We sell controls and amplifiers to builders of small machine tools, and we need our own AC servo motor to go with them: absolute encoder built in, plus a holding brake so a vertical axis stays up when power goes. Figure on 30,000 a year. It has to give 1.2 N m at stall, 0.5 kW at 6,000 rpm and 5 N m in short peaks. Our amplifier runs from 200 to 240 V and gives 2.6 A continuous, 12 A peak. The brake must hold 1.2 N m unpowered and let go on 24 V that can sag by a tenth. The encoder needs 65,536 counts a turn over RS-485, and a battery must keep the turn count.

It bolts on where customers already have the standard 60 mm flange: 50 h7 pilot 3 mm high, four M5 on a 70 mm circle, plain 14 h6 shaft standing 30 mm out for a clamping hub. Their cables stay, so it takes two four-way plugs (2 x 2 at 5.1 mm pitch, held by M3 screws) and one ten-way JN2-type bayonet plug. Behind the mounting face there's 160 mm. Keep within 45 mm of the shaft axis on the connector side, plugs off, and 35 mm on the other three. Stay under 2.2 kg. The shaft sees 200 N sideways at the middle of its free end and 50 N pushing in. Air is up to 40 C with coolant about, so IP65 with plugs fitted; the shaft opening sits in a dry housing and doesn't count.

Works cost should land near 90 euros. A contract motor works will build it. They wind loose coils well but have no machine that winds inside a finished core, and final assembly is people at benches, so don't give them fiddly wiring.

# The design

**Torque inside a 60 mm square**

The flange fixes the section, so torque has to come from length. I let the body fill the 60 mm square and bore it to 56 mm, which leaves 2 mm of wall at the flats and 1.5 mm behind the corner flutes. Inside goes a core with a 30 mm bore, 52.5 mm long. At stall the bore's surface works at 1.2 / (2π x 0.015² x 0.0525) = 16 kPa, which is reasonable for a closed motor without a fan.

Ferrite magnets would be cheaper. At about 0.4 T against 1.28 T for neodymium, the core would grow to 52.5 x 3.2 = 168 mm, longer than the whole 160 mm allowed. So the magnets are neodymium: sixteen loaf-shaped pieces in two rows of eight. Twelve teeth and eight poles cog every 15 degrees, so I turn one row 7.5 degrees against the other. At 6,000 rpm a 4.1 g magnet pulls outward with 0.0041 x 0.0129 x 628² = 21 N. Glue and a 0.2 mm glass-fibre band hold it. The gap to the stator is 0.4 mm.

Eight poles mean 400 Hz at full speed, hence 0.35 mm electrical steel, stamped, 150 sheets to each stack.

The works can't wind inside a core. Twelve loose tooth segments would solve that, but the roundness of the bore would then depend on how they are assembled. I split the core the other way. The teeth form a star, joined at the bore by 0.4 mm bridges; finished coils slide on from outside, and a yoke ring is shrunk over them. The bridges leak some flux, and I accept that for a bore cut by one punch.

Each coil has 44 turns of 0.6 mm self-bonding wire, four in series to a phase. That is about 24 m, or 1.5 ohm. I estimate 0.47 N m/A, so 2.6 A gives 1.22 N m with cold magnets, and the back voltage at 6,000 rpm is 0.47 x 628 / √3 = 170 V between lines, below the 200 V supply, though without the winding's own drop. Creased polyester liners insulate the slots. The 24 coil ends go straight into a ring-shaped FR4 board that makes the star connection, so nobody twists joints at the bench. Moulded PPS sleeves contain the epoxy potting, and the rear one carries the board.

**Getting the heat out**

Copper loss at stall is 3 x 2.6² x 1.5 = 30 W cold, about 42 W with the winding at 120 C. The brake adds 12 W. The outside, some 0.035 m² at 12 W/m²K, sheds 25 W at 60 K above the air, so the remaining 29 W or so must leave through the flange. The motor has to be bolted to metal.

The core is therefore shrunk into an aluminium body. Die-casting the body would work for shape, but the 0.08 mm of interference stretches it by 0.14 %, near 100 MPa on average and more in the thin walls, and I don't want a thin, bored, possibly porous casting under that tension while it also keeps coolant out. I use a hollow 6063 extrusion, sawn and bored from both ends. Its ribs, left standing for 5.5 mm, give the threads for the rear plate and the earth screw. It has about 64 cm³ of metal: 170 g in aluminium, 500 g in steel, and those 330 g would put the motor over its mass limit.

The front housing and rear plate have pockets and bosses, so they are die-cast A380 with turned fits. Draft makes the flange 60.4 mm at its face.

**A brake that lets go at 21.6 V**

The brake could sit behind the rotor, but there its 12 W would heat the encoder. In the front housing the heat goes straight into the machine, and the leads are short.

Six springs give 32 N each. They press an armature on a friction disc, and the disc on a fixed plate. With two faces at 17.35 mm mean radius and a friction of 0.35, the torque is 2 x 192 x 0.35 x 0.01735 = 2.3 N m. Holding 1.2 N m needs a friction of only 0.18. The coil is 48 ohm, so 0.5 A at 24 V. I estimate 290 N of pull at 21.6 V when hot, across the new 0.15 mm gap, and 230 N once that has worn to 0.2 mm.

The yoke and the square hub are pressed from powder and sintered, because the coil pocket, keyway and flats then need no milling. Armature and fixed plate are stamped and ground. Tubular spacers set the gap, and spacer, armature and disc are each held to 0.01 mm.

**Shaft and bearings**

The shaft is C45, turned and ground. Its thinnest section in front is a 13.6 mm grinding relief, where 5 N m makes 10 MPa of shear. The 200 N load bends it to about 11 MPa at the front bearing. Both are small for this steel, even with sharp corners.

With 105 mm between bearing centres, the front one carries 200 x 122.5 / 105 = 233 N. A 6902, rated about 4.3 kN, lasts (4300 / 233)³ = 6,300 million turns, or 17,000 h at full speed; the grease's life isn't worked out yet. A 6900 at the rear slides in its seat under a wave washer.

The 50 N inward push passes through the front inner ring's fit and retaining compound, about 0.2 MPa over 264 mm². The outer ring is trapped between a lip of the housing and the brake yoke. If a blow shifts the shaft, a shoulder in the rear plate stops it after 0.3 mm.

**Counts, plugs and coolant**

A complete bought encoder would take too much of 90 euros. I buy a reflective disc with an absolute track and 256 lines, and a sensor that interpolates, and put the sensor on our own board. At the 10.7 mm reading radius, 0.01 mm off-centre costs 10 counts, so each motor's run-out is measured on the test stand and stored. The sensor stands 1.5 mm off the disc, which leaves 1.2 mm after that blow.

The sockets and the encoder cap are moulded in PBT-GF30, since the cap is clamped on the hot end of the body. The earth pin is 0.8 mm longer and makes first. Closed-cell foam seals the rectangular sockets and is squeezed by a third, limited by moulded feet. The housing has an O-ring and the cap a moulded NBR gasket. The encoder harness folds under the cap, so its plug can be reached with the cap lifted.

**Order at the bench**

The potted stator is shrunk into the body, and the power leads are laid and inspected from the open rear. Separately, the energised brake is meshed with its hub by hand, in view; the front bearing goes on and the housing slides over both. That front end enters the body as one unit. Rear plate, brake socket, encoder and cap follow. The encoder can be reached by lifting the cap, though a new disc or board needs the test stand again. The brake can't be changed without pulling the front bearing, so that is a factory job.

**Check against the brief**

- 1.2 N m at stall: missed by estimate, 1.1 N m once magnets at 100 C lose 9 %; 5 N m then takes 11.7 of 12 A, before saturation. The core must grow by some 5 mm, and the voltage for 0.5 kW at 6,000 rpm be reworked; all to be tested, with heating in 40 C air.
- Brake holding 1.2 N m: 2.3 N m calculated; to be tested. Release at 21.6 V: to be tested, new and worn.
- Encoder: the sensor gives 65,536 counts, but the board's RS-485 driver and battery-fed turn counter aren't in the model yet and must be added; accuracy to be tested.
- Shaft loads: met, 233 N on a bearing rated 4.3 kN, 11 MPa of bending, tripled at a sharp corner, against some 250 in fatigue, and 50 N on compound that holds 3 kN.
- Length behind the face: met, 145 mm against 160.
- Connector side: met, 40.9 mm over the dust cap against 45. Other sides: met, 30.5 mm at the gasket's lip against 35.
- Mounting and shaft interfaces: met, pilot 50 h7 x 3, four 5.5 mm holes on 70, shaft 14 h6 x 30; the flange's outline is 0.4 mm over its nominal 60 for draft, and the shaft's step to 15 mm ends 2.5 mm out, within the pilot's height.
- Plugs: pitch, number of ways and M3 threads are as asked; the fit of the customers' cables, above all the bayonet plug, is to be tested.
- Mass: met at an estimated 1.9 kg against 2.2.
- IP65 with plugs fitted: to be tested. There is no shaft seal.
- Bench wiring: no twisted joints, but the power leads' hairpins and brake leads' loops are fiddly and need a forming jig.
- 90 euros: not costed; quotes for 30,000 a year are needed. The ribbed extrusion, powder-pressed brake parts, connection board and own encoder board serve it.

Weak spots still open: the disc has 0.7 degrees of play each way on its hub, so a held load can move up to twice that; the buyer must say if his axes allow it. At 100 C the body outgrows the core by 0.05 mm; with the loosest parts the shrink fit is gone, and retaining compound holds the core alone, at 0.02 MPa under 5 N m. The 1.5 mm walls behind the flutes carry well above the mean stress of the shrink fit and may yield, most of all with the tightest parts, where the mean nears 170 MPa, about the yield of 6063-T6. The interference and the core's ±0.04 mm must come down. There is no temperature sensor, so the amplifier must work out the heat from the current; if the buyer's can't, the winding needs one.

design.py (build123d, millimetres) builds the pieces and their assembly, and ends with product, the parts list, where each made piece names the folder of its shop programs. Its other words: bodies: what moves as one, the first standing still; joins: how the copies of a body hold; joints: a tree, each at 0 in the pose drawn; after: joints that move first; stops: copies that meet at the end of a range; springs: their two ends; cables: drawn only; order: each copy with the way it comes from, and how far; show: about six seconds of the product at work; stands: false if it is held, hung or bolted down; mounted: what a wall, door or bench holds; in_place: wound, tied or threaded where it sits; carries: the load of its use; yearly: how many are made in a year; spec: the ratings, loads, sizes and flows of such a product; drives: what moves each axis; tools: tool points with their payload; tolerances: datums, sizes and fits that matter, by piece. Part 1 of 2:

FILE: design.py
"""AC servo motor, 60 mm flange: 1.2 N m, 0.5 kW, 6000 rpm, with a 24 V holding brake and an absolute encoder.

Pieces are drawn with z along the shaft, toward the encoder; the sockets are on the -x side, the labels on +y.
Names that end in _Z are stations along the shaft, measured from the mounting face.
"""
from math import cos, pi, radians, sin, tan

from build123d import *


# ---- Outline that housing, body and cap share
FRAME, EDGE_R = 60, 2
FLUTE, FLUTE_R = 19.25, 5.5  # the corner flutes clear the heads of the M5 mounting screws
SCREW_X, SCREW_Y, M3_CLEAR = 16.3, 26.3, 3.4
BODY_Z, BODY_END_Z, END_Z = 32, 116, 145
LEAD_IN = 0.4

# ---- Front housing; the usual 60 mm servo flange: pilot 50 h7, 4 x 5.5 on a 70 circle, for M5
FLANGE, FLANGE_T, FLANGE_CORNER_D, FLANGE_BLEND, FLANGE_EDGE_R = 60.4, 6, 80, 1.2, 2
HOUSING_DRAFT = 0.6
PILOT_D, PILOT_H, PILOT_BORE = 50, 3, 26
MOUNT_CIRCLE, MOUNT_HOLE, MOUNT_CHAMFER = 70, 5.5, 0.3
NOTCH_W, NOTCH_DEPTH = 6.6, 3.6
BRAKE_BORE, SPIGOT_D, SPIGOT_L = 52, 55.97, 3.5
O_GROOVE_D, O_GROOVE_W, O_GROOVE_AT = 54.4, 1.3, 1
POCKET_R, POCKET_W, POCKET_DEPTH, POCKET_ARC, POCKET_DRAFT = 21.1, 7.4, 4.5, 72, 6
SEAT_X, SEAT_W, SEAT_L, SEAT_R = 29.6, 19, 34.6, 5  # flat under the brake socket
YOKE_PILOT_D, YOKE_PILOT_L, YOKE_PILOT_DRAFT = 2.85, 7.6, 1  # cored for thread-forming M3 screws

# ---- Bearings: bore, outside, width. Both have C3 clearance and are tight (k5) on the shaft only.
FRONT_BEARING, FRONT_BEARING_Z = (15, 28, 7), -1  # 6902
REAR_BEARING, REAR_BEARING_Z = (10, 22, 6), 104.5  # 6900
JOURNAL_PRESS = 0.005  # js5 about this is the fit k5
FRONT_JOURNAL, FRONT_SEAT = FRONT_BEARING[0] + JOURNAL_PRESS, FRONT_BEARING[1]  # the outer ring lies in an H6 seat, between a lip and the brake's yoke
REAR_JOURNAL, REAR_SEAT = REAR_BEARING[0] + JOURNAL_PRESS, 22.01  # the outer ring slides
SHIM_D, SHIM_BORE, SHIM_T = 21.9, 16, 0.5  # DIN 988, picked to suit the depth of the rear bearing
END_FLOAT = 0.3  # a blow on the shaft drives the shim so far, on to a shoulder of the rear plate
WASHER_D, WASHER_BORE, WASHER_T, WASHER_GAP = 19.6, 16, 0.25, 1
FLOOR_Z, SHIM_Z = FRONT_BEARING_Z + FRONT_BEARING[2], REAR_BEARING_Z + REAR_BEARING[2]
WASHER_Z = SHIM_Z + SHIM_T

# ---- Brake; its angles count from the slot for the leads
# The springs press with 190 N on two faces of 17.4 mm radius: 2.3 N m at a friction of 0.35, and still 1.2 N m at 0.19.
# At 21.6 V and 100 C the magnet pulls 290 N across the new gap, and 230 N when that has worn to 0.2 mm.
BRAKE_TURN, BRAKE_R = 173.5, 22.5
SPACER_ANGLE, SPRING_ANGLE, YOKE_SCREW_ANGLE, SPRINGS = 15, 45, 75, 6
YOKE_D, YOKE_BORE, YOKE_L, LEAD_SLOT_W = 51.85, 18, 15, 3.8
YOKE_RELIEF_D, YOKE_RELIEF_DEPTH, YOKE_RELIEF_DRAFT = 25, 0.5, 10  # clears the bearing's seal and inner ring
COIL_POCKET_ID, COIL_POCKET_OD, COIL_POCKET_DEPTH = 27, 38.8, 11
BRAKE_COIL_ID, BRAKE_COIL_OD, BRAKE_COIL_L = 27.3, 38.5, 10.7  # 930 turns of 0.21 mm, 48 ohm, over its tape
SPRING_D, SPRING_WIRE, SPRING_COILS, SPRING_FREE = 4.2, 0.75, 11.5, 16.8  # 32 N each
SPRING_POCKET_D, SPRING_POCKET_DEPTH = 4.5, 12
BRAKE_GAP = 0.15  # spacer, armature and disc are each held to 0.01, so that it lies from 0.12 to 0.18
ARMATURE_D, ARMATURE_BORE, ARMATURE_T, GUIDE_W, HEAD_NOTCH_W = 51, 18, 3.2, 5.2, 6.6
DISC_D, DISC_T, DISC_BAND_BORE, DISC_RELIEF = 38.4, 3, 31, 0.2
FIXED_PLATE_T, FIXED_PLATE_BORE, SPACER_D, SPACER_BORE, PLATE_THREAD_L = 2.5, 27.6, 5, 3.2, 6
HUB_AF, HUB_R, HUB_BORE, HUB_L, HUB_PLAY, HUB_Z = 21, 4, 17, 9, 0.15, 24.7
HUB_PRESS, HUB_KEY_ANGLE = 0.015, 45  # a light press, since the key under a corner of the hub takes the torque
HUB_KEY_W, HUB_KEY_L, HUB_KEY_SUNK, HUB_KEYWAY_DEPTH = 4, 8, 2.5, 1.8  # DIN 6885 A
POLE_Z = FLOOR_Z + YOKE_L
BRAKE_COIL_Z, SPRING_Z = POLE_Z - COIL_POCKET_DEPTH, POLE_Z - SPRING_POCKET_DEPTH
ARMATURE_Z = POLE_Z + BRAKE_GAP
DISC_Z = ARMATURE_Z + ARMATURE_T
FIXED_PLATE_Z = DISC_Z + DISC_T
SPACER_L, SPRING_L = FIXED_PLATE_Z - POLE_Z, ARMATURE_Z - SPRING_Z
HUB_KEY_Z, HUB_KEY_FLOOR = HUB_Z + HUB_L / 2, HUB_BORE / 2 - HUB_KEY_SUNK

# ---- Stator: 12 teeth, 44 turns of 0.6 mm on each, four coils in series to a phase, star; 0.47 N m/A, 1.5 ohm a phase
# The core is split: finished coils slide on to a star of teeth from outside, and a yoke ring is shrunk over it.
# Each coil is wound in layers on a mandrel: 12, 11, 11, 7 and 3 turns of 0.68 mm over the enamel, where 47 would fit.
TEETH, SHEET_T, SHEETS, CORE_Z = 12, 0.35, 150, 39
STATOR_D, STATOR_BORE, TOOTH_W = 56.08, 30, 4.4  # shrunk in
SHOE_AT, BRIDGE_T, BRIDGE_W, SLOT_FLOOR, SLOT_R = 15.9, 0.4, 2.4, 24.6, 0.2
STAR_D, STAR_PRESS, TOOTH_PLAY, INDEX_D = 50.8, 0.04, 0.04, 1.4
LINER_T, LINER_R, LINER_PLAY, LINER_CUFF, LINER_LAP = 0.125, 0.15, 0.03, 2, 3.2
INSULATOR_H, INSULATOR_WALL, INSULATOR_BORE, INSULATOR_FOOT_BORE, INSULATOR_FOOT_H = 6.4, 0.85, 50, 50.9, 2.2
COIL_LAYERS = ((16.1, 1.75), (21.9, 3.3), (24.28, 3.3))  # distance from the axis, and how thick the turns lie there
COIL_WINDOW, COIL_END, COIL_R = 4.8, 2.8, 0.8
WIRE_D, COIL_LEAD_X, COIL_LEAD_Y = 0.6, 22.7, 2.3
RING_BOARD_D, RING_BOARD_BORE, RING_BOARD_T, RING_LEAD_HOLE = 51, 32, 1.2, 0.9
TERMINAL_R, TERMINAL_ANGLES, TERMINAL_HOLE = 22.8, (162, 132, 102), 1.2  # U, V, W
POTTING_BORE, POTTING_COVER, GUARD_D, GUARD_END_Z = 30.2, 1, 33.2, 105.5
STACK = SHEETS * SHEET_T
CORE_END_Z = CORE_Z + STACK
RING_BOARD_Z = CORE_END_Z + INSULATOR_H
POTTING_END_Z = RING_BOARD_Z + RING_BOARD_T + POTTING_COVER
HALF_PITCH = 180 / TEETH

# ---- Rotor: 8 poles in two rows, one turned against the other to cancel cogging
POLES, ROW_SHIFT = 8, 7.5
ROTOR_BORE, ROTOR_FLAT, RIB_W, RIB_TIP = 16, 11.6, 0.9, 13.1
KEY_W, KEY_H, KEYWAY_W, KEYWAY_DEPTH = 3.9, 1.2, 4, 1.4
MAGNET_W, MAGNET_L, MAGNET_EDGE, GLUE_LINE = 8.4, 26, 1.95, 0.02
MAGNET_D, BAND_D = 28.8, 29.2
BALANCE_D, BALANCE_T = 28, 3.04
KEYWAY_FLOOR = ROTOR_BORE / 2 - KEYWAY_DEPTH

# ---- Shaft; its end is 14 h6, for a clamping hub
SHAFT_D, SHAFT_TIP_Z, SHAFT_STEP_Z, SHAFT_CHAMFER = 14, -30, -2.5, 0.5
CENTRE_D, CENTRE_DRILL, CENTRE_DEPTH = 4, 2, 4.5
NECK_D, COLLAR_D, REAR_SHOULDER_D, PRESS = 16.6, 18.6, 12.5, 0.03
RELIEF_W, RELIEF_DEPTH = 1.1, 0.2
TAIL_D, TAIL_Z, TAIL_END_Z, TAIL_THREAD_L = 5.99, 111.5, 119, 6.5
COLLAR_Z, BALANCE_Z, CORE_SEAT_END_Z = HUB_Z + HUB_L, CORE_Z - BALANCE_T, 95

# ---- Body and rear plate
BODY_BORE, PLATE_BORE, PLATE_SEAT_Z, CLEAR_BORE, EXTRUDED_BORE, BODY_THREAD_L = 56, 55, 110.2, 52.8, 52.4, 8
LOBE_R, LOBE_W, LOBE_Z, LOBE_END_Z = 22.6, 6.6, 101, 106.5  # ribs of the extrusion, left standing for the screws of plate and earth
PLATE_SCREW_ANGLES, EARTH_ANGLE = (65, 210, 330), 270  # uneven, so that the plate goes in one way only
PLATE_D, PLATE_Z, PLATE_RIM, PLATE_RIM_BORE, PLATE_WEB = 54.99, 115.5, 5, 49, 4.5
PLATE_BOSS_D, PLATE_BOSS_Z, WASHER_SEAT_D, PLATE_HOLE = 28, 104, 20, 11
RECESS_D, RECESS_DEPTH, PLATE_HEAD_D, PLATE_HEAD_DEPTH = 46, 0.8, 6.2, 2.6
STUD_D, STUD_H, PLATE_FOOT_H = 6.6, 7.5, PLATE_Z - LOBE_END_Z
LUG_T, LUG_L, LUG_ANGLE, LOCK_WASHER_T = 0.8, 8, 180, 0.4

# ---- Encoder: a reflective sensor with its own lamp reads an absolute track and 256 lines on the disc, and interpolates to 65,536 counts
# The sensor bears 0.5 mm of error in its gap and 0.4 mm sideways; the disc's run-out is measured in each motor, and stored with the zero.
# The board reaches about 90 C at rated output, so every part on it is of a grade for 105 C or more.
HOLDER_D, HOLDER_WALL, HOLDER_H, DECK_AT, DECK_BORE = 45.95, 1.6, 11.1, 4.2, 11.5
COLUMN_R, COLUMN_D, COLUMN_HOLE = 19.5, 6, 2.8
BOARD_PEG_R, BOARD_PEG_ANGLES, BOARD_PEG_POST, PEG_D, PEG_HOLE = 20.5, (85, 275), 3.4, 1.4, 1.6
READ_R, READ_ANGLE, RECEIVER_H, OPTICAL_GAP = 10.7, 60, 0.9, 1.5
CODE_D, CODE_BORE, CODE_T = 26, 8, 0.5
CODE_HUB_D, CODE_HUB_BORE, CODE_HUB_Z, CODE_HUB_WEB = 10, 6, 114.5, 2.3
CODE_FLANGE_D, CODE_FLANGE_T, CODE_SPIGOT_D, CODE_SPIGOT_H = 15, 1.5, 7.98, 0.8
BOARD_D, BOARD_T, BOARD_HOLE = 46, 1.6, 2.7
HEADER_X, HEADER_W, HEADER_H, HEADER_FLOOR, HEADER_WAYS, PLUG_H = -11.3, 4.5, 4.7, 1.2, 8, 6.3  # Molex Pico-Clasp
HOLDER_Z = PLATE_Z - RECESS_DEPTH
BOARD_Z = HOLDER_Z + HOLDER_H
CODE_Z = BOARD_Z - RECEIVER_H - OPTICAL_GAP - CODE_T

# ---- Encoder cap and its gasket
CAP_GASKET_T, CAP_GASKET_GAP, LIP_OUT, LIP_W = 1.15, 0.9, 0.5, 1.6
CAP_Z = BODY_END_Z + CAP_GASKET_GAP
CAP_L, CAP_DRAFT, CAP_EDGE_R, EAR_T = END_Z - CAP_Z, 0.8, 0.7, 4.5
SCALLOP_X, SCALLOP_Y, SCALLOP_R = 12.6, 23.2, 4.2
CAP_WALL, CAP_RIM = 2, 1
CAP_SEAT_X, CAP_WINDOW_D, CAP_PAD_X, CAP_PAD_Y = 29.5, 12.4, 23, 11.8

# ---- Four-way sockets for power and brake, drawn with z outward and x along the shaft
BRAKE_SOCKET_Z, POWER_SOCKET_Z = 13.6, 103.4
SOCKET_W, SOCKET_L, SOCKET_R, SOCKET_BASE_H, SOCKET_H = 18, 33.6, 5, 3.4, 8.6
TOWER_W, TOWER_FROM, TOWER_TO, TOWER_R, TOWER_EDGE_R = 16.3, 8.2, 15.6, 4, 0.3
BLOCK_W, BLOCK_L, BLOCK_H, CAVITY_W, CAVITY_KEY, CONTACT_PITCH = 12, 13.4, 6.6, 4.2, 1.1, 5.1
BULGE_R, BULGE_AT = 9.5, 1.2
FIXING_X, FIXING_Y, PLUG_INSERT_D = 4, 11.6, 4.6
INSERT_HOLE, INSERT_L, INSERT_COLLAR_H = 4, 4, 0.5  # the knurl melts 0.3 a side into this hole
PAD_W, PAD_L, BRAKE_GASKET_W, BRAKE_GASKET_L = 20, 34.6, 18.6, 34
CAVITY_FLOOR, CONTACT_D, CONTACT_TAIL, CRIMP_HOLE, FOOT_D, SOCKET_SPIGOT = 1.5, 1.8, 2.6, 2.6, 4.4, 11
BRAKE_SPIGOT_L, POWER_SPIGOT_L = 1.5, 4  # the power socket's spigot shrouds the crimps, 3 mm of creepage from the body
CONTACT_PIN_D, CONTACT_TIP, EARTH_LEADS_BY = 1.1, 5.6, 0.8
WINDOW, WINDOW_R, CONTACT_PRESS = 11.5, 2.5, 0.08
BRAKE_GASKET_T, BRAKE_GASKET_GAP, PAD_T, PAD_GAP = 1.5, 1, 3, 2  # closed-cell foam, squeezed by a third
BRAKE_SCREW_SEAT, POWER_SCREW_SEAT = 6.4, 4.4
BRAKE_THREAD_L, POWER_THREAD_L, CORED_H = 4.3, 4.2, 5  # the threads are blind, so that no water passes along them
BRAKE_KEYED_AT, POWER_KEYED_AT = (CAVITY_W - CONTACT_PITCH) / 2, (CAVITY_W + CONTACT_PITCH) / 2

# ---- Round ten-way encoder socket and its dust cap; mating face after the JN2 series
ENCODER_SOCKET_Z, PANEL_W, PANEL_L, PANEL_T, PANEL_R = 133.7, 21.5, 38, 2, 3
PANEL_SCREW_X, PANEL_SCREW_Y = 7, 15.6
SHELL_D, SHELL_BORE, SHELL_H = 15.6, 12.6, 7.8
SHELL_NECK_D, SHELL_BAND_H, CATCH_W, CATCH_H, CATCH_RAMP, CATCH_STOP = 14.4, 2.6, 9, 2.6, 3, 1.3  # two bayonet catches lock the plug
PIN_PITCH, PIN_D, PIN_TAIL, PANEL_SPIGOT_D, PANEL_SPIGOT_L = 2.4, 1.2, 3.5, 12.1, 1.5
PANEL_GROOVE_D, PANEL_GROOVE_W, PANEL_GROOVE_DEPTH = 15.5, 2, 1.15
DUST_CAP_D, DUST_CAP_H, DUST_CAP_TOP, DUST_RIM_H, TAB_AT, TAB_R, TAB_HOLE = 18.4, 9.4, 1.4, 1.6, 9.4, 2.6, 1.5
DUST_CAP_BORE, DUST_RIB_D, DUST_RIB_FROM = 15.9, 15.3, 0.8

# ---- Labels: along the shaft, across it, corner radius; station of the middle
LABEL_T = 0.1
RATING_LABEL, RATING_LABEL_Z = (35, 34, 1.5), 50.2
BRAKE_LABEL, BRAKE_LABEL_Z = (12.4, 30, 0.5), 25.2

AXIS_H = FRAME / 2 + LIP_OUT


def polar(r, angle):
    return r * cos(radians(angle)), r * sin(radians(angle))


def circle_of(r, count, start=0):
    return [polar(r, start + k * 360 / count) for k in range(count)]


def corners(x, y):
    return [(x, y), (-x, y), (-x, -y), (x, -y)]


def level(z):
    return Plane.XY.offset(z)


def side(x, z):
    """The plane on the socket side, x from the axis, centred at station z."""
    return Plane((-x, 0, z), x_dir=(0, 0, 1), z_dir=(-1, 0, 0))


SCREWS = corners(SCREW_X, SCREW_Y)
MOUNT_HOLES = circle_of(MOUNT_CIRCLE / 2, 4, 45)
YOKE_SCREWS = circle_of(BRAKE_R, 3, BRAKE_TURN + YOKE_SCREW_ANGLE)
YOKE_HOLES, SPACER_HOLES = circle_of(BRAKE_R, 3, YOKE_SCREW_ANGLE), circle_of(BRAKE_R, 3, SPACER_ANGLE)
SPRING_HOLES = circle_of(BRAKE_R, SPRINGS, SPRING_ANGLE)
COLUMNS, PLATE_SCREWS = circle_of(COLUMN_R, 3), [polar(LOBE_R, a) for a in PLATE_SCREW_ANGLES]
BOARD_PEGS = [polar(BOARD_PEG_R, a) for a in BOARD_PEG_ANGLES]
EARTH, READ_AT = polar(LOBE_R, EARTH_ANGLE), polar(READ_R, READ_ANGLE)
POLE_PLACES = [(row, (row - 0.5) * ROW_SHIFT + k * 360 / POLES) for row in (0, 1) for k in range(POLES)]
TERMINALS = [polar(TERMINAL_R, a) for a in TERMINAL_ANGLES]
SOCKET_SCREWS = [(FIXING_X, FIXING_Y), (-FIXING_X, -FIXING_Y)]
SOCKET_INSERTS, SOCKET_FEET = [(-x, y) for x, y in SOCKET_SCREWS], corners(FIXING_X, FIXING_Y)
CONTACTS = corners(CONTACT_PITCH / 2, CONTACT_PITCH / 2)
PANEL_SCREWS = corners(PANEL_SCREW_X, PANEL_SCREW_Y)
PINS = [(row * PIN_PITCH, (k - (n - 1) / 2) * PIN_PITCH) for row, n in ((-1, 3), (0, 4), (1, 3)) for k in range(n)]


# ---------------------------------------------------------------- sketches

def half_section(points):
    """A closed (radius, z) outline, to be revolved about z."""
    with BuildSketch(Plane.XZ) as sketch:
        with BuildLine():
            Polyline(*points, close=True)
        make_face()
    return sketch.sketch


def rounds(d, plane=Plane.XY, at=((0, 0),), bore=0):
    """Circles, or rings if they have a bore."""
    with BuildSketch(plane) as sketch:
        with Locations(*at):
            Circle(d / 2)
            if bore:
                Circle(bore / 2, mode=Mode.SUBTRACT)
    return sketch.sketch


def oblongs(w, l, r, plane=Plane.XY, at=((0, 0),)):
    """Rectangles with round corners."""
    with BuildSketch(plane) as sketch:
        with Locations(*at):
            RectangleRounded(w, l, r)
    return sketch.sketch


def drafted(sketch, amount, angle):
    """A prism along z whose sides lean in by the angle, away from the sketch."""
    plane = Plane(sketch.face().center(), z_dir=(0, 0, amount))
    with BuildPart() as prism:
        extrude(sketch, abs(amount), dir=plane.z_dir)
        draft(prism.faces().filter_by(Plane.XY, reverse=True), plane, angle)
    return prism.part


def fluted(size=FRAME, inset=0, plane=Plane.XY, scallops=False, edge_r=EDGE_R):
    """The motor's cross-section: a square with a flute at each corner; the cap has scallops for its screws too."""
    half, cutter = size / 2 - inset, FRAME / 2
    with BuildSketch(plane) as sketch:
        Rectangle(2 * half, 2 * half)
        with Locations(*corners(FLUTE - inset + cutter / 2, FLUTE - inset + cutter / 2)):
            RectangleRounded(cutter, cutter, FLUTE_R + inset, mode=Mode.SUBTRACT)
        if scallops:
            with Locations(*corners(SCALLOP_X - inset + cutter / 2, SCALLOP_Y - inset + cutter / 2)):
                RectangleRounded(cutter, cutter, SCALLOP_R + inset / 2, mode=Mode.SUBTRACT)
        on_flat = lambda v: max(abs(v.X), abs(v.Y)) > half - 0.01
        on_ridge = lambda v: scallops and abs(abs(v.Y) - SCALLOP_Y + inset) < 0.01 and abs(v.X) > SCALLOP_X + SCALLOP_R + 0.1
        ridges = sketch.vertices().filter_by(on_ridge)
        if ridges:
            fillet(ridges, 0.7 * edge_r)
        fillet(sketch.vertices().filter_by(on_flat), edge_r)
    return sketch.sketch


def notched_ring(d, bore, notches):
    """A brake plate, with three notches open to the rim for each (width, first angle)."""
    with BuildSketch() as sketch:
        Circle(d / 2)
        Circle(bore / 2, mode=Mode.SUBTRACT)
        for width, angle in notches:
            with PolarLocations(BRAKE_R + width / 2, 3, angle):
                SlotCenterToCenter(width, width, mode=Mode.SUBTRACT)
    return sketch.sketch


def coil_outline(x, build):
    """The outside of a coil, x from the axis, where the turns lie so thick."""
    with BuildSketch(Plane.YZ.offset(x)) as sketch:
        with Locations((0, STACK / 2)):
            RectangleRounded(COIL_WINDOW + 2 * build, STACK + 2 * (COIL_END + build), COIL_R + build)
    return sketch.sketch


# ---------------------------------------------------------------- housing

def front_housing_outside(stock=0):
    """Flange and fluted barrel as the die forms them, with so much stock on the two joint faces."""
    size, start, length = FLANGE + 2 * stock * tan(radians(HOUSING_DRAFT)), level(-stock), BODY_Z + 2 * stock
    with BuildSketch(start) as flange:
        Rectangle(size, size)
        Circle(FLANGE_CORNER_D / 2, mode=Mode.INTERSECT)
        fillet(flange.vertices(), FLANGE_EDGE_R)
    with BuildPart() as outside:
        add(drafted(fluted(size - 0.1, plane=start), length, HOUSING_DRAFT))
        extrude(rounds(FLANGE_CORNER_D + 10, start), FLANGE_T + stock)
        fillet(outside.faces().filter_by(Plane.XY).sort_by(Axis.Z)[1].inner_wires()[0].edges(), FLANGE_BLEND)
        add(drafted(flange.sketch, length, HOUSING_DRAFT), mode=Mode.INTERSECT)
    return outside.part


def front_wall_pockets(stock=0):
    """Three kidney pockets that keep the front wall thin between the bosses of the brake screws."""
    first = BRAKE_TURN + YOKE_SCREW_ANGLE + 60 - POCKET_ARC / 2
    arcs = [CenterArc((0, 0), POCKET_R, first + 120 * k, POCKET_ARC, mode=Mode.PRIVATE) for k in range(3)]
    with BuildPart() as pockets:
        with BuildSketch(level(FLOOR_Z + stock)):
            for arc in arcs:
                SlotArc(arc, POCKET_W + 2 * stock * tan(radians(POCKET_DRAFT)))
        extrude(amount=-POCKET_DEPTH - stock, taper=POCKET_DRAFT)
        fillet(pockets.edges().group_by(Axis.Z)[0], 1)
    return pockets.part


def front_housing_spigot():
    """Spigot with its O-ring groove, (radius, z) from the shoulder to the bore."""
    r, groove, end = SPIGOT_D / 2, BODY_Z + O_GROOVE_AT, BODY_Z + SPIGOT_L
    return [(r, BODY_Z), (r, groove), (O_GROOVE_D / 2, groove), (O_GROOVE_D / 2, groove + O_GROOVE_W), (r, groove + O_GROOVE_W),
            (r, end - LEAD_IN), (r - LEAD_IN, end)]


def front_housing_bore():
    """Brake bore, bearing seat and lip, (radius, z) from the rear to the front."""
    r, seat, end = BRAKE_BORE / 2, FRONT_SEAT / 2, BODY_Z + SPIGOT_L
    return [(r + LEAD_IN, end), (r, end - LEAD_IN), (r, FLOOR_Z), (seat + LEAD_IN, FLOOR_Z), (seat, FLOOR_Z - LEAD_IN),
            (seat, FRONT_BEARING_Z), (PILOT_BORE / 2, FRONT_BEARING_Z), (PILOT_BORE / 2, -PILOT_H)]


def make_front_housing():
    r, end = PILOT_D / 2, BODY_Z + SPIGOT_L
    with BuildPart() as housing:
        add(front_housing_outside())
        revolve(half_section([(0, -PILOT_H), (r - LEAD_IN, -PILOT_H), (r, LEAD_IN - PILOT_H), (r, 0), (0, 0)]), Axis.Z)
        revolve(half_section([(0, BODY_Z), *front_housing_spigot(), (0, end)]), Axis.Z)
        revolve(half_section([(0, end), *front_housing_bore(), (0, -PILOT_H)]), Axis.Z, mode=Mode.SUBTRACT)
        add(front_wall_pockets(), mode=Mode.SUBTRACT)
        extrude(rounds(MOUNT_HOLE, at=MOUNT_HOLES), FLANGE_T, mode=Mode.SUBTRACT)
        extrude(rounds(MOUNT_HOLE + 2 * MOUNT_CHAMFER, at=MOUNT_HOLES), 2 * MOUNT_CHAMFER, taper=45, mode=Mode.SUBTRACT)
        # housing screws, their heads sunk in notches that open to the flange's edge
        extrude(rounds(M3_CLEAR, at=SCREWS), BODY_Z, mode=Mode.SUBTRACT)
        with BuildSketch():
            with Locations(*corners(SCREW_X, SCREW_Y + NOTCH_W / 2)):
                SlotCenterToCenter(NOTCH_W, NOTCH_W, rotation=90)
        extrude(amount=NOTCH_DEPTH, mode=Mode.SUBTRACT)
        extrude(rounds(YOKE_PILOT_D, level(FLOOR_Z), YOKE_SCREWS), -YOKE_PILOT_L, taper=YOKE_PILOT_DRAFT, mode=Mode.SUBTRACT)
        # seat, window and M2.5 holes of the brake socket
        seat = side(SEAT_X, BRAKE_SOCKET_Z)
        extrude(oblongs(SEAT_W, SEAT_L, SEAT_R, seat), 1, mode=Mode.SUBTRACT)
        extrude(oblongs(WINDOW, WINDOW, WINDOW_R, seat), -8, mode=Mode.SUBTRACT)
        extrude(rounds(2.5, seat, SOCKET_SCREWS), -BRAKE_THREAD_L, mode=Mode.SUBTRACT)
    return housing.part


def body_section():
    """The extrusion: the fluted outline, and a bore with four ribs."""
    with BuildSketch() as bore:
        Circle(EXTRUDED_BORE / 2)
        for angle in (*PLATE_SCREW_ANGLES, EARTH_ANGLE):
            with PolarLocations(LOBE_R + LOBE_W / 2, 1, angle):
                SlotCenterToCenter(LOBE_W, LOBE_W, mode=Mode.SUBTRACT)
        fillet(bore.vertices().filter_by(lambda v: Vector(v).length > EXTRUDED_BORE / 2 - 0.01 and abs(v.Y) > 1), 1)
    with BuildSketch() as section:
        add(fluted())
        add(bore.sketch, mode=Mode.SUBTRACT)
    return section.sketch


def body_front_bore():
    """Seat of the stator and room for its rear end: (radius, z) from the front face to the ribs."""
    r, stator = BODY_BORE / 2, CORE_END_Z - BODY_Z
    return [(r + LEAD_IN, 0), (r, 2 * LEAD_IN), (r, stator), (CLEAR_BORE / 2 + LEAD_IN, stator), (CLEAR_BORE / 2, stator + LEAD_IN), (CLEAR_BORE / 2, LOBE_Z - BODY_Z)]


def body_rear_bore():
    """Seat of the rear plate and room for its feet: (radius, z) from the rear face to the ribs."""
    r, end, seat = PLATE_BORE / 2, BODY_END_Z - BODY_Z, PLATE_SEAT_Z - BODY_Z
    return [(r + LEAD_IN, end), (r, end - LEAD_IN), (r, seat), (CLEAR_BORE / 2, seat), (CLEAR_BORE / 2, LOBE_END_Z - BODY_Z)]


def make_body():
    length = BODY_END_Z - BODY_Z
    with BuildPart() as body:
        extrude(body_section(), length)
        for bore in (body_front_bore(), body_rear_bore()):
            revolve(half_section([(0, bore[0][1]), *bore, (0, bore[-1][1])]), Axis.Z, mode=Mode.SUBTRACT)
        extrude(rounds(BODY_BORE + 2 * RELIEF_DEPTH, level(CORE_END_Z - BODY_Z)), -RELIEF_W, mode=Mode.SUBTRACT)
        extrude(rounds(3, at=SCREWS), BODY_THREAD_L, mode=Mode.SUBTRACT)
        extrude(rounds(3, level(length), SCREWS), -BODY_THREAD_L, mode=Mode.SUBTRACT)
        extrude(rounds(3, level(LOBE_Z - BODY_Z), [*PLATE_SCREWS, EARTH]), LOBE_END_Z - LOBE_Z, mode=Mode.SUBTRACT)  # M3 for plate and earth
        # window and M2 holes of the power socket
        seat = side(FRAME / 2, POWER_SOCKET_Z - BODY_Z)
        extrude(oblongs(WINDOW, WINDOW, WINDOW_R, seat), -7, mode=Mode.SUBTRACT)
        extrude(rounds(2, seat, SOCKET_SCREWS), -POWER_THREAD_L, mode=Mode.SUBTRACT)
    return body.part


def rear_plate_bore():
    """Bearing seat, the shoulder that stops it, room for the wave washer and hole for the shaft: (radius, z) from the boss to the rear."""
    seat, boss, stop, floor = REAR_SEAT / 2, PLATE_BOSS_Z - PLATE_Z, WASHER_Z + END_FLOAT - PLATE_Z, WASHER_Z + WASHER_GAP - PLATE_Z
    return [(seat + LEAD_IN, boss), (seat, boss + LEAD_IN), (seat, stop), (WASHER_SEAT_D / 2, stop), (WASHER_SEAT_D / 2, floor),
            (PLATE_HOLE / 2, floor), (PLATE_HOLE / 2, -RECESS_DEPTH)]


def rear_plate_front():
    """The side toward the stator, left as cast: (radius, z) from the rim to the boss."""
    boss, rim = PLATE_BOSS_D / 2, PLATE_RIM_BORE / 2
    return [(rim, -PLATE_RIM), (rim - 0.8, -PLATE_WEB), (boss + 1.2, -PLATE_WEB), (boss + 0.6, -PLATE_WEB - 0.25), (boss + 0.35, -PLATE_WEB - 0.8), (boss, PLATE_BOSS_Z - PLATE_Z)]


def rear_plate_studs(places, height):
    """Bosses on the side toward the stator."""
    r = STUD_D / 2
    with BuildPart() as stud:
        revolve(half_section([(0, -PLATE_WEB), (r + 0.6, -PLATE_WEB), (r + 0.2, -PLATE_WEB - 0.2), (r, -PLATE_WEB - 0.6), (r - 0.2, -height), (0, -height)]), Axis.Z)
    with BuildPart() as studs:
        with Locations(*places):
            add(stud.part)
    return studs.part


def make_rear_plate():
    r, recess = PLATE_D / 2, RECESS_D / 2
    with BuildPart() as plate:
        revolve(half_section([*rear_plate_bore(), (recess, -RECESS_DEPTH), (recess, 0), (r - LEAD_IN, 0), (r, -LEAD_IN), (r, LEAD_IN - PLATE_RIM),
                              (r - LEAD_IN, -PLATE_RIM), *rear_plate_front()]), Axis.Z)
        add(rear_plate_studs(COLUMNS, STUD_H))
        add(rear_plate_studs(PLATE_SCREWS, PLATE_FOOT_H))  # feet that stand on the body's ribs
        extrude(rounds(2.5, at=COLUMNS), -STUD_H, mode=Mode.SUBTRACT)  # M2.5 for the encoder
        with Locations(*PLATE_SCREWS):
            CounterBoreHole(M3_CLEAR / 2, PLATE_HEAD_D / 2, PLATE_HEAD_DEPTH)
    return plate.part


# ---------------------------------------------------------------- stator

def stator_star():
    """Twelve straight teeth, their shoes joined by thin bridges."""
    with BuildSketch() as star:
        RegularPolygon(SHOE_AT, TEETH, major_radius=False, rotation=HALF_PITCH)
        with PolarLocations(STATOR_BORE / 2 + BRIDGE_T + 1, TEETH, HALF_PITCH):
            RectangleRounded(2, BRIDGE_W, SLOT_R, mode=Mode.SUBTRACT)
        with PolarLocations(STAR_D / 4 + 1, TEETH):
            Rectangle(STAR_D / 2, TOOTH_W)
        Circle(STAR_D / 2, mode=Mode.INTERSECT)
        chamfer(star.vertices().filter_by(lambda v: Vector(v).length > STAR_D / 2 - 0.01 and abs(v.Y) > 0.01), SLOT_R)
        Circle(STATOR_BORE / 2, mode=Mode.SUBTRACT)
    return star.sketch


def make_stator_lamination():
    with BuildPart() as sheet:
        extrude(stator_star(), SHEET_T)
    return sheet.part


def stator_ring():
    """The yoke, with a seat for each tooth, and a notch by which the press turns the leads toward the power socket."""
    with BuildSketch() as seats:
        with PolarLocations(SLOT_FLOOR, TEETH):
            Rectangle(4, TOOTH_W + TOOTH_PLAY)
        Circle((STAR_D - STAR_PRESS) / 2, mode=Mode.INTERSECT)
    with BuildSketch() as yoke:
        Circle(STATOR_D / 2)
        RegularPolygon(SLOT_FLOOR, TEETH, major_radius=False, rotation=HALF_PITCH, mode=Mode.SUBTRACT)
        add(seats.sketch, mode=Mode.SUBTRACT)
        with Locations((STATOR_D / 2, 0)):
            Circle(INDEX_D / 2, mode=Mode.SUBTRACT)
    return yoke.sketch


def make_stator_ring_lamination():
    with BuildPart() as sheet:
        extrude(stator_ring(), SHEET_T)
    return sheet.part


def liner_line():
    """The middle of the film round one side of a coil: along the yoke, the tooth, its shoe, the middle of the slot, and the yoke again."""
    inset = LINER_PLAY + LINER_T / 2
    tooth, shoe, outer = TOOTH_W / 2 + inset, SHOE_AT + inset, SLOT_FLOOR - inset
    middle = lambda x: (x, x * tan(radians(HALF_PITCH)) - inset / cos(radians(HALF_PITCH)))
    lap = outer - LINER_T - 0.02
    return [(outer, tooth + 0.6 + LINER_LAP), (outer, tooth), (shoe, tooth), middle(shoe), middle(lap), (lap, tooth + 0.6)]


def make_slot_liner():  # it laps on itself, parts the phases, and stands out of the core at both ends
    with BuildPart() as liner:
        with BuildSketch():
            with BuildLine():
                FilletPolyline(*liner_line(), radius=LINER_R + LINER_T / 2)
            trace(line_width=LINER_T)
        extrude(amount=STACK / 2 + LINER_CUFF, both=True)
    return liner.part


def make_end_insulator():  # a sleeve between the end turns and the frame, which carries the board and holds the resin
    bore, foot, step, draft = INSULATOR_BORE / 2, INSULATOR_FOOT_BORE / 2, INSULATOR_FOOT_H + INSULATOR_WALL, 0.04
    with BuildPart() as insulator:
        revolve(half_section([(foot + draft, 0), (foot + INSULATOR_WALL + draft, 0), (foot + INSULATOR_WALL, step), (bore + INSULATOR_WALL + draft, step),
                              (bore + INSULATOR_WALL, INSULATOR_H), (bore, INSULATOR_H), (bore + draft, INSULATOR_FOOT_H), (foot, INSULATOR_FOOT_H)]), Axis.Z)
    return insulator.part


def coil_ends():
    return rounds(WIRE_D, level(STACK + COIL_END + 1), [(COIL_LEAD_X, COIL_LEAD_Y), (COIL_LEAD_X, -COIL_LEAD_Y)])


def make_stator_coil():  # the turns are drawn as one solid, with both ends
    (start, _), *_, (end, _) = COIL_LAYERS
    with BuildPart() as coil:
        loft([coil_outline(x, build) for x, build in COIL_LAYERS], ruled=True)
        extrude(coil_outline(start, 0), end - start, mode=Mode.SUBTRACT)
        extrude(coil_ends(), INSULATOR_H + RING_BOARD_T - COIL_END - 0.6)
    return coil.part


def make_stator_potting():  # cast under vacuum round a mandrel; the resin between the turns and round the liners is left off
    cuff, board, end = LINER_CUFF + 0.05, RING_BOARD_Z - CORE_Z, POTTING_END_Z - CORE_Z
    with BuildPart() as tooth:  # the room that a coil takes
        loft([coil_outline(x, build + 0.01) for x, build in COIL_LAYERS], ruled=True)
        extrude(coil_ends(), INSULATOR_H + RING_BOARD_T - COIL_END - 0.6)
    with BuildPart() as potting:
        extrude(rounds(INSULATOR_BORE, level(-cuff)), cuff - INSULATOR_H)
        extrude(rounds(INSULATOR_BORE, level(STACK + cuff)), INSULATOR_H - cuff)
        with BuildSketch(level(-cuff), level(STACK)):
            RegularPolygon(SHOE_AT, TEETH, major_radius=False, rotation=HALF_PITCH)
        extrude(amount=cuff)
        with BuildSketch():  # over the bridges
            with PolarLocations(SHOE_AT - 0.2, TEETH, HALF_PITCH):
                Rectangle(0.5, BRIDGE_W - 2 * SLOT_R)
        extrude(amount=STACK)
        # it covers the board and its joints, and a collar shuts the leads off from the rotor
        extrude(rounds(INSULATOR_BORE + 2 * INSULATOR_WALL, level(board)), end - board)
        extrude(rounds(GUARD_D, level(end)), GUARD_END_Z - POTTING_END_Z)
        extrude(rounds(RING_BOARD_D, level(board), bore=RING_BOARD_BORE), RING_BOARD_T, mode=Mode.SUBTRACT)
        extrude(rounds(TERMINAL_HOLE + 0.2, level(end), TERMINALS), -POTTING_COVER, mode=Mode.SUBTRACT)
        extrude(rounds(POTTING_BORE, level(-INSULATOR_H)), GUARD_END_Z - CORE_Z + INSULATOR_H, mode=Mode.SUBTRACT)
        with PolarLocations(0, TEETH):
            add(tooth.part, mode=Mode.SUBTRACT)
    return potting.part


def make_connection_board():
    with BuildPart() as board:
        with BuildSketch():
            Circle(RING_BOARD_D / 2)
            Circle(RING_BOARD_BORE / 2, mode=Mode.SUBTRACT)
            with PolarLocations(COIL_LEAD_X, TEETH):
                with Locations((0, COIL_LEAD_Y), (0, -COIL_LEAD_Y)):
                    Circle(RING_LEAD_HOLE / 2, mode=Mode.SUBTRACT)
            with Locations(*TERMINALS):
                Circle(TERMINAL_HOLE / 2, mode=Mode.SUBTRACT)
        extrude(amount=RING_BOARD_T)
    return board.part


# ---------------------------------------------------------------- rotor

def shaft_steps():
    """The shaft's diameters: (diameter, from, to, which end has a grinding relief)."""
    return [(SHAFT_D, SHAFT_TIP_Z, SHAFT_STEP_Z, "to"), (FRONT_JOURNAL, SHAFT_STEP_Z, FLOOR_Z, "to"), (NECK_D, FLOOR_Z, HUB_Z - 1, None),
            (HUB_BORE + HUB_PRESS, HUB_Z - 1, COLLAR_Z, "to"), (COLLAR_D, COLLAR_Z, BALANCE_Z, None), (ROTOR_BORE + PRESS, BALANCE_Z, CORE_SEAT_END_Z, "from"),
            (REAR_SHOULDER_D, CORE_SEAT_END_Z, REAR_BEARING_Z, None), (REAR_JOURNAL, REAR_BEARING_Z, TAIL_Z, "from"), (TAIL_D, TAIL_Z, TAIL_END_Z, "from")]


def shaft_outline(stock=0):
    """(radius, z) from tip to tail, with a lead-in on each seat and so much grinding stock on it."""
    points = []
    for d, start, end, relief in shaft_steps():
        r, c = d / 2 + (stock if relief else 0), SHAFT_CHAMFER if d == SHAFT_D else 0.2 if d == HUB_BORE + HUB_PRESS else 0.3
        points += [(r - c - stock, start), (r, start + c + stock)] if relief == "to" else [(r, start)]
        points += [(r, end - c - stock), (r - c - stock, end)] if relief == "from" else [(r, end)]
    return points


def shaft_grooves():
    """Grinding reliefs: (diameter at the bottom, from, width)."""
    return [(d - 2 * RELIEF_DEPTH, end - RELIEF_W if relief == "to" else start, RELIEF_W) for d, start, end, relief in shaft_steps() if relief]


def hub_key_outline():
    with BuildSketch(Plane.YZ.offset(HUB_KEY_FLOOR)) as sketch:
        with Locations((0, HUB_KEY_Z)):
            SlotOverall(HUB_KEY_L, HUB_KEY_W, rotation=90)
    return sketch.sketch


def make_shaft():
    cone = (CENTRE_D - CENTRE_DRILL) / 2 / tan(radians(30))
    with BuildPart() as shaft:
        revolve(half_section([(0, SHAFT_TIP_Z), *shaft_outline(), (0, TAIL_END_Z)]), Axis.Z)
        for d, start, width in shaft_grooves():
            extrude(rounds(COLLAR_D, level(start), bore=d), width, mode=Mode.SUBTRACT)
        with BuildSketch(Plane.YZ.offset(KEYWAY_FLOOR)):  # keyway of the rotor core, open to the rear
            with Locations((0, (CORE_Z + CORE_SEAT_END_Z) / 2)):
                SlotCenterToCenter(CORE_SEAT_END_Z - CORE_Z, KEYWAY_W, rotation=90)
        extrude(amount=KEYWAY_DEPTH + 1, mode=Mode.SUBTRACT)
        extrude(hub_key_outline(), HUB_KEY_W, mode=Mode.SUBTRACT)  # keyway of the brake's hub
        centre_hole = [(0, 0), (CENTRE_D / 2, 0), (CENTRE_DRILL / 2, cone), (CENTRE_DRILL / 2, CENTRE_DEPTH), (0, CENTRE_DEPTH + 0.6)]
        revolve(half_section([(r, SHAFT_TIP_Z + z) for r, z in centre_hole]), Axis.Z, mode=Mode.SUBTRACT)
        with Locations(level(TAIL_END_Z)):  # M3 for the code disc's hub
            CounterSinkHole(1.5, CENTRE_D / 2, TAIL_THREAD_L, counter_sink_angle=60)
    return shaft.part


def rotor_sheet_bore():
    """The bore with its key."""
    with BuildSketch() as bore:
        Circle(ROTOR_BORE / 2)
        with Locations((ROTOR_BORE / 2, 0)):
            RectangleRounded(2 * KEY_H, KEY_W, 0.3, mode=Mode.SUBTRACT)
    return bore.sketch


def make_rotor_lamination():
    """The poles stand half the shift off the key, so the sheets of the front row are the same ones turned over."""
    first_rib = (360 / POLES + ROW_SHIFT) / 2
    with BuildPart() as sheet:
        with BuildSketch():
            RegularPolygon(ROTOR_FLAT, POLES, major_radius=False, rotation=first_rib)
            with PolarLocations(RIB_TIP - 1, POLES, first_rib):  # ribs that place the magnets
                RectangleRounded(2, RIB_W, 0.2)
            add(rotor_sheet_bore(), mode=Mode.SUBTRACT)
        extrude(amount=SHEET_T)
    return sheet.part


def make_magnet():
    base, y = ROTOR_FLAT + GLUE_LINE, MAGNET_W / 2
    with BuildPart() as magnet:
        with BuildSketch():
            with BuildLine():
                Polyline((base + MAGNET_EDGE, y), (base, y), (base, -y), (base + MAGNET_EDGE, -y))
                ThreePointArc((base + MAGNET_EDGE, -y), (MAGNET_D / 2, 0), (base + MAGNET_EDGE, y))
            make_face()
        extrude(amount=MAGNET_L)
    return magnet.part


def ring(d, bore, length):
    with BuildPart() as part:
        extrude(rounds(d, bore=bore), length)
    return part.part


def make_magnet_band():
    return ring(BAND_D, MAGNET_D, STACK)


def make_balance_ring():
    return ring(BALANCE_D, ROTOR_BORE, BALANCE_T)


# ---------------------------------------------------------------- brake

def yoke_pocket(plane):
    """The coil's pocket, with the slot for its leads."""
    with BuildSketch(plane) as sketch:
        Circle(COIL_POCKET_OD / 2)
        Circle(COIL_POCKET_ID / 2, mode=Mode.SUBTRACT)
        with Locations((BRAKE_R, 0)):
            Rectangle(YOKE_D - COIL_POCKET_OD + 2, LEAD_SLOT_W)
    return sketch.sketch


def make_brake_yoke():
    pole = level(YOKE_L)
    with BuildPart() as yoke:
        extrude(rounds(YOKE_D, bore=YOKE_BORE), YOKE_L)
        extrude(rounds(YOKE_RELIEF_D), YOKE_RELIEF_DEPTH, taper=YOKE_RELIEF_DRAFT, mode=Mode.SUBTRACT)
        extrude(yoke_pocket(pole), -COIL_POCKET_DEPTH, mode=Mode.SUBTRACT)
        extrude(rounds(SPRING_POCKET_D, pole, SPRING_HOLES), -SPRING_POCKET_DEPTH, mode=Mode.SUBTRACT)
        extrude(rounds(M3_CLEAR, pole, YOKE_HOLES), -YOKE_L, mode=Mode.SUBTRACT)
        extrude(rounds(3, pole, SPACER_HOLES), -PLATE_THREAD_L, mode=Mode.SUBTRACT)
    return yoke.part


def make_brake_coil():
    return ring(BRAKE_COIL_OD, BRAKE_COIL_ID, BRAKE_COIL_L)


def make_brake_spring():
    return ring(SPRING_D, SPRING_D - 2 * SPRING_WIRE, SPRING_L)


def make_brake_spacer():
    return ring(SPACER_D, SPACER_BORE, SPACER_L)


def make_brake_armature():
    with BuildPart() as armature:
        extrude(notched_ring(ARMATURE_D, ARMATURE_BORE, [(GUIDE_W, SPACER_ANGLE), (HEAD_NOTCH_W, YOKE_SCREW_ANGLE)]), ARMATURE_T)
    return armature.part


def make_brake_plate():
    with BuildPart() as plate:
        extrude(notched_ring(ARMATURE_D, FIXED_PLATE_BORE, [(HEAD_NOTCH_W, YOKE_SCREW_ANGLE)]), FIXED_PLATE_T)
        extrude(rounds(M3_CLEAR, at=SPACER_HOLES), FIXED_PLATE_T, mode=Mode.SUBTRACT)
    return plate.part


def brake_disc(stock=0):
    """One piece of friction compound, which rubs on a raised band of each face; so much stock is left on the bands."""
    r, band = DISC_D / 2, DISC_BAND_BORE / 2
    lower = [(0, DISC_RELIEF), (band - DISC_RELIEF, DISC_RELIEF), (band + stock, -stock), (r, -stock)]
    with BuildPart() as disc:
        revolve(half_section([*lower, *[(x, DISC_T - z) for x, z in lower[::-1]]]), Axis.Z)
        extrude(oblongs(HUB_AF + HUB_PLAY, HUB_AF + HUB_PLAY, HUB_R), DISC_T, mode=Mode.SUBTRACT)
    return disc.part


def make_brake_disc():
    return brake_disc()


def hub_bore(d, plane=Plane.XY):
    """The hub's bore with its keyway."""
    with BuildSketch(plane) as sketch:
        Circle(d / 2)
        with PolarLocations(HUB_BORE / 2, 1, HUB_KEY_ANGLE):
            RectangleRounded(2 * HUB_KEYWAY_DEPTH, HUB_KEY_W + 0.02, 0.2)
    return sketch.sketch


def make_brake_hub():
    with BuildPart() as hub:
        extrude(oblongs(HUB_AF, HUB_AF, HUB_R, level(LEAD_IN)), HUB_L - 2 * LEAD_IN)
        for z, way in ((LEAD_IN, -1), (HUB_L - LEAD_IN, 1)):  # lead-ins, each with the land that its punch needs
            extrude(oblongs(HUB_AF - LEAD_IN, HUB_AF - LEAD_IN, HUB_R - LEAD_IN / 2, level(z)), way * LEAD_IN, taper=45)
        extrude(hub_bore(HUB_BORE), HUB_L, mode=Mode.SUBTRACT)
    return hub.part


# ---------------------------------------------------------------- encoder

def holder_room(z, posts):
    """The inside of the holder at level z, less a post for each (radius, angle, width) that is tied to the wall."""
    with BuildSketch(level(z)) as room:
        Circle(HOLDER_D / 2 - HOLDER_WALL)
        for r, angle, width in posts:
            with PolarLocations(r + width, 1, angle):
                SlotCenterToCenter(2 * width, width, mode=Mode.SUBTRACT)
    return room.sketch


def make_encoder_holder():
    deck = DECK_AT + HOLDER_WALL
    columns = [(COLUMN_R, 120 * k, COLUMN_D) for k in range(3)]
    posts = [(BOARD_PEG_R, angle, BOARD_PEG_POST) for angle in BOARD_PEG_ANGLES]
    with BuildPart() as holder:
        # a dust ring with a deck across it; both halves taper away from the deck
        extrude(rounds(HOLDER_D, level(DECK_AT)), -DECK_AT, taper=0.6)
        extrude(rounds(HOLDER_D, level(DECK_AT)), HOLDER_H - DECK_AT, taper=1)
        add(drafted(holder_room(0, columns), DECK_AT, 1), mode=Mode.SUBTRACT)
        add(drafted(holder_room(HOLDER_H, columns + posts), deck - HOLDER_H, 1), mode=Mode.SUBTRACT)
        extrude(rounds(DECK_BORE), HOLDER_H, mode=Mode.SUBTRACT)
        extrude(rounds(COLUMN_HOLE, at=COLUMNS), HOLDER_H, mode=Mode.SUBTRACT)
        extrude(rounds(PEG_D, level(HOLDER_H), BOARD_PEGS), BOARD_T + 0.4, taper=2)
    return holder.part


def code_hub_outline():
    """(radius, z) of the outside, from the mouth to the spigot that centres the disc."""
    seat, spigot = CODE_Z - CODE_HUB_Z, CODE_SPIGOT_D / 2
    return [(CODE_HUB_D / 2, 0), (CODE_HUB_D / 2, seat - CODE_FLANGE_T), (CODE_FLANGE_D / 2, seat - CODE_FLANGE_T), (CODE_FLANGE_D / 2, seat),
            (spigot, seat), (spigot, seat + CODE_SPIGOT_H - 0.3), (spigot - 0.3, seat + CODE_SPIGOT_H)]

def make_code_hub():
    outline, floor = code_hub_outline(), TAIL_END_Z - CODE_HUB_Z
    with BuildPart() as hub:
        revolve(half_section([(0, 0), *outline, (0, outline[-1][1])]), Axis.Z)
        with Locations(Plane.XY.rotated((180, 0, 0))):
            CounterSinkHole(CODE_HUB_BORE / 2, CODE_HUB_BORE / 2 + LEAD_IN, floor, counter_sink_angle=90)
        with Locations(level(outline[-1][1])):
            CounterBoreHole(M3_CLEAR / 2, CODE_HUB_BORE / 2, outline[-1][1] - floor - CODE_HUB_WEB)
    return hub.part


def make_code_disc():  # its tracks are etched in a coating, and left off
    return ring(CODE_D, CODE_BORE, CODE_T)


def make_encoder_board():
    with BuildPart() as board:
        extrude(rounds(BOARD_D), BOARD_T)
        for d, holes in ((BOARD_HOLE, COLUMNS), (PEG_HOLE, BOARD_PEGS)):
            extrude(rounds(d, at=holes), BOARD_T, mode=Mode.SUBTRACT)
    return board.part


def cap_room():
    """The inside of the cap, from its rim to its end wall."""
    with BuildPart() as room:
        add(drafted(fluted(inset=CAP_WALL, plane=level(-CAP_GASKET_GAP), scallops=True, edge_r=1.2), CAP_L - CAP_WALL + CAP_GASKET_GAP, CAP_DRAFT))
        # two pads hang from the end wall and take the inserts of the encoder socket
        start = ENCODER_SOCKET_Z - CAP_Z - PANEL_SCREW_X - 3.6
        pads = [(-CAP_PAD_X - 6, way * (CAP_PAD_Y + 6)) for way in (1, -1)]
        extrude(oblongs(12, 12, 1.5, level(CAP_L), pads), start - CAP_L, taper=CAP_DRAFT, mode=Mode.SUBTRACT)
    return room.part


def cap_side_holes():
    """What the mould's slide forms in the socket side: window, holes for four inserts, and two pockets that keep the pads thin."""
    seat = side(CAP_SEAT_X, ENCODER_SOCKET_Z - CAP_Z)
    with BuildPart() as holes:
        extrude(oblongs(PANEL_W + 3, PANEL_L + 4, 0.5, seat, [(1.2, 0)]), 1)
        extrude(rounds(CAP_WINDOW_D, seat), -CAP_WALL - 0.5)
        extrude(rounds(INSERT_HOLE, seat, PANEL_SCREWS), -4.8)
        extrude(oblongs(6.4, 3.2, 1, seat, [(0, PANEL_SCREW_Y - 0.2), (0, 0.2 - PANEL_SCREW_Y)]), -4.4, taper=1)
    return holes.part


def make_encoder_cap():
    with BuildPart() as cap:
        add(drafted(fluted(scallops=True), CAP_L, CAP_DRAFT))
        fillet(cap.edges().group_by(Axis.Z)[-1], CAP_EDGE_R)
        add(drafted(fluted(), EAR_T, CAP_DRAFT))
        extrude(fluted(inset=CAP_WALL - CAP_RIM, scallops=True, edge_r=1.5), -CAP_GASKET_GAP)  # rim that limits the gasket's squeeze
        add(cap_room(), mode=Mode.SUBTRACT)
        add(cap_side_holes(), mode=Mode.SUBTRACT)
        extrude(rounds(M3_CLEAR + 0.1, level(EAR_T), SCREWS), -EAR_T, taper=1, mode=Mode.SUBTRACT)
    return cap.part


def make_cap_gasket():
    with BuildPart() as gasket:
        # a bead stands round the joint; the flat part is squeezed by a fifth
        extrude(fluted(inset=-LIP_OUT, edge_r=EDGE_R + LIP_OUT, plane=level(-LIP_W / 2)), LIP_W)
        fillet(gasket.edges().group_by(Axis.Z)[0] + gasket.edges().group_by(Axis.Z)[-1], 0.4)
        for way in (1, -1):
            extrude(fluted(plane=level(way * CAP_GASKET_T / 2)), way * LIP_W, mode=Mode.SUBTRACT)
        extrude(fluted(inset=CAP_WALL - CAP_RIM - 0.05, scallops=True, edge_r=1.5), LIP_W, both=True, mode=Mode.SUBTRACT)
        extrude(rounds(M3_CLEAR, at=SCREWS), LIP_W, both=True, mode=Mode.SUBTRACT)
    return gasket.part


# ---------------------------------------------------------------- sockets

def socket_cavities(keyed_at):
    """Four cavities; two have their corners at x = keyed_at cut, so that the plug goes in one way only."""
    with BuildPart() as cavities:
        with BuildSketch(level(BLOCK_H)) as mouths:
            with Locations(*CONTACTS):
                Rectangle(CAVITY_W, CAVITY_W)
            chamfer(mouths.vertices().filter_by(lambda v: abs(v.X - keyed_at) < 0.01), CAVITY_KEY)
        extrude(amount=CAVITY_FLOOR - BLOCK_H, taper=0.6)
    return cavities.part


def four_way_socket(gasket_gap, spigot_l, screw_hole, head_hole, screw_seat, keyed_at):
    """Socket for a 2 x 2 plug at 5.1 mm pitch, which two M3 screws hold. It stands on four feet, which limit its gasket's squeeze."""
    with BuildPart() as socket:
        with BuildSketch(level(gasket_gap)):
            RectangleRounded(SOCKET_W, SOCKET_L, SOCKET_R)
            with Locations((-BULGE_AT - SOCKET_W / 4, 0)):
                Ellipse(BULGE_R - SOCKET_W / 4, 8)
        extrude(amount=SOCKET_BASE_H - gasket_gap)
        with BuildSketch(level(SOCKET_BASE_H)):
            RectangleRounded(TOWER_W, 2 * TOWER_TO, TOWER_R)
            Rectangle(SOCKET_W, 2 * TOWER_FROM, mode=Mode.SUBTRACT)
        extrude(amount=SOCKET_H - SOCKET_BASE_H, taper=1.5)
        fillet(socket.edges().group_by(Axis.Z)[-1], TOWER_EDGE_R)
        extrude(oblongs(BLOCK_W, BLOCK_L, 0.6, level(SOCKET_BASE_H)), BLOCK_H - SOCKET_BASE_H, taper=1)
        extrude(oblongs(SOCKET_SPIGOT, SOCKET_SPIGOT, WINDOW_R, level(gasket_gap)), -gasket_gap - spigot_l, taper=1)
        extrude(rounds(FOOT_D, level(gasket_gap), SOCKET_FEET), -gasket_gap)
        add(socket_cavities(keyed_at), mode=Mode.SUBTRACT)
        extrude(rounds(CONTACT_D, at=CONTACTS), CAVITY_FLOOR, mode=Mode.SUBTRACT)
        extrude(rounds(CRIMP_HOLE, level(-spigot_l), CONTACTS), spigot_l, taper=0.6, mode=Mode.SUBTRACT)
        top = level(SOCKET_H)
        extrude(rounds(INSERT_HOLE, top, SOCKET_INSERTS), -INSERT_L - 1.5, mode=Mode.SUBTRACT)
        extrude(rounds(PLUG_INSERT_D, top, SOCKET_INSERTS), -INSERT_COLLAR_H, mode=Mode.SUBTRACT)
        extrude(rounds(head_hole, top, SOCKET_SCREWS), screw_seat - SOCKET_H, taper=0.6, mode=Mode.SUBTRACT)
        extrude(rounds(screw_hole, at=SOCKET_SCREWS), screw_seat, mode=Mode.SUBTRACT)
        between = [(-0.2, FIXING_Y), (0.2, -FIXING_Y)]
        extrude(oblongs(1.1, 3.6, 0.2, top, between), -0.3, mode=Mode.SUBTRACT)
        extrude(oblongs(1.3, 5.4, 0.5, level(gasket_gap), between), CORED_H - gasket_gap, taper=1, mode=Mode.SUBTRACT)  # cored out
    return socket.part


def make_brake_socket():
    return four_way_socket(BRAKE_GASKET_GAP, BRAKE_SPIGOT_L, 2.8, 5.5, BRAKE_SCREW_SEAT, BRAKE_KEYED_AT)


def make_power_socket():
    return four_way_socket(PAD_GAP, POWER_SPIGOT_L, 2.3, 4.1, POWER_SCREW_SEAT, POWER_KEYED_AT)


def socket_gasket(width, length, thickness):
    with BuildPart() as gasket:
        with BuildSketch():
            RectangleRounded(width, length, SOCKET_R)
            RectangleRounded(WINDOW, WINDOW, WINDOW_R, mode=Mode.SUBTRACT)
            with Locations(*SOCKET_FEET):
                Circle(FOOT_D / 2 + 0.05, mode=Mode.SUBTRACT)
        extrude(amount=thickness / 2, both=True)
    return gasket.part


def make_brake_socket_gasket():
    return socket_gasket(BRAKE_GASKET_W, BRAKE_GASKET_L, BRAKE_GASKET_T)


def make_power_socket_pad():
    return socket_gasket(PAD_W, PAD_L, PAD_T)


def shell_relief():
    """What is taken from the outside of the shell to leave two catches, each with a ramp, a ledge that holds the plug's lug, and a stop."""
    band, top, half, neck = PANEL_T + SHELL_BAND_H, PANEL_T + SHELL_H, CATCH_W / 2, SHELL_NECK_D / 2
    with BuildPart() as catch:
        with BuildSketch(Plane.XZ):
            Polygon((-half, PANEL_T), (CATCH_STOP - half, PANEL_T), (CATCH_STOP - half, top - CATCH_H), (half - CATCH_RAMP, top - CATCH_H), (half, top - 0.8),
                    (half, top), (-half, top), align=None)
        extrude(amount=SHELL_D)
    with BuildPart() as relief:
        revolve(half_section([(neck, band + 0.3), (neck + 1, band - 0.2), (neck + 1, top), (neck, top)]), Axis.Z)
        with PolarLocations(0, 2):
            add(catch.part, mode=Mode.SUBTRACT)
    return relief.part
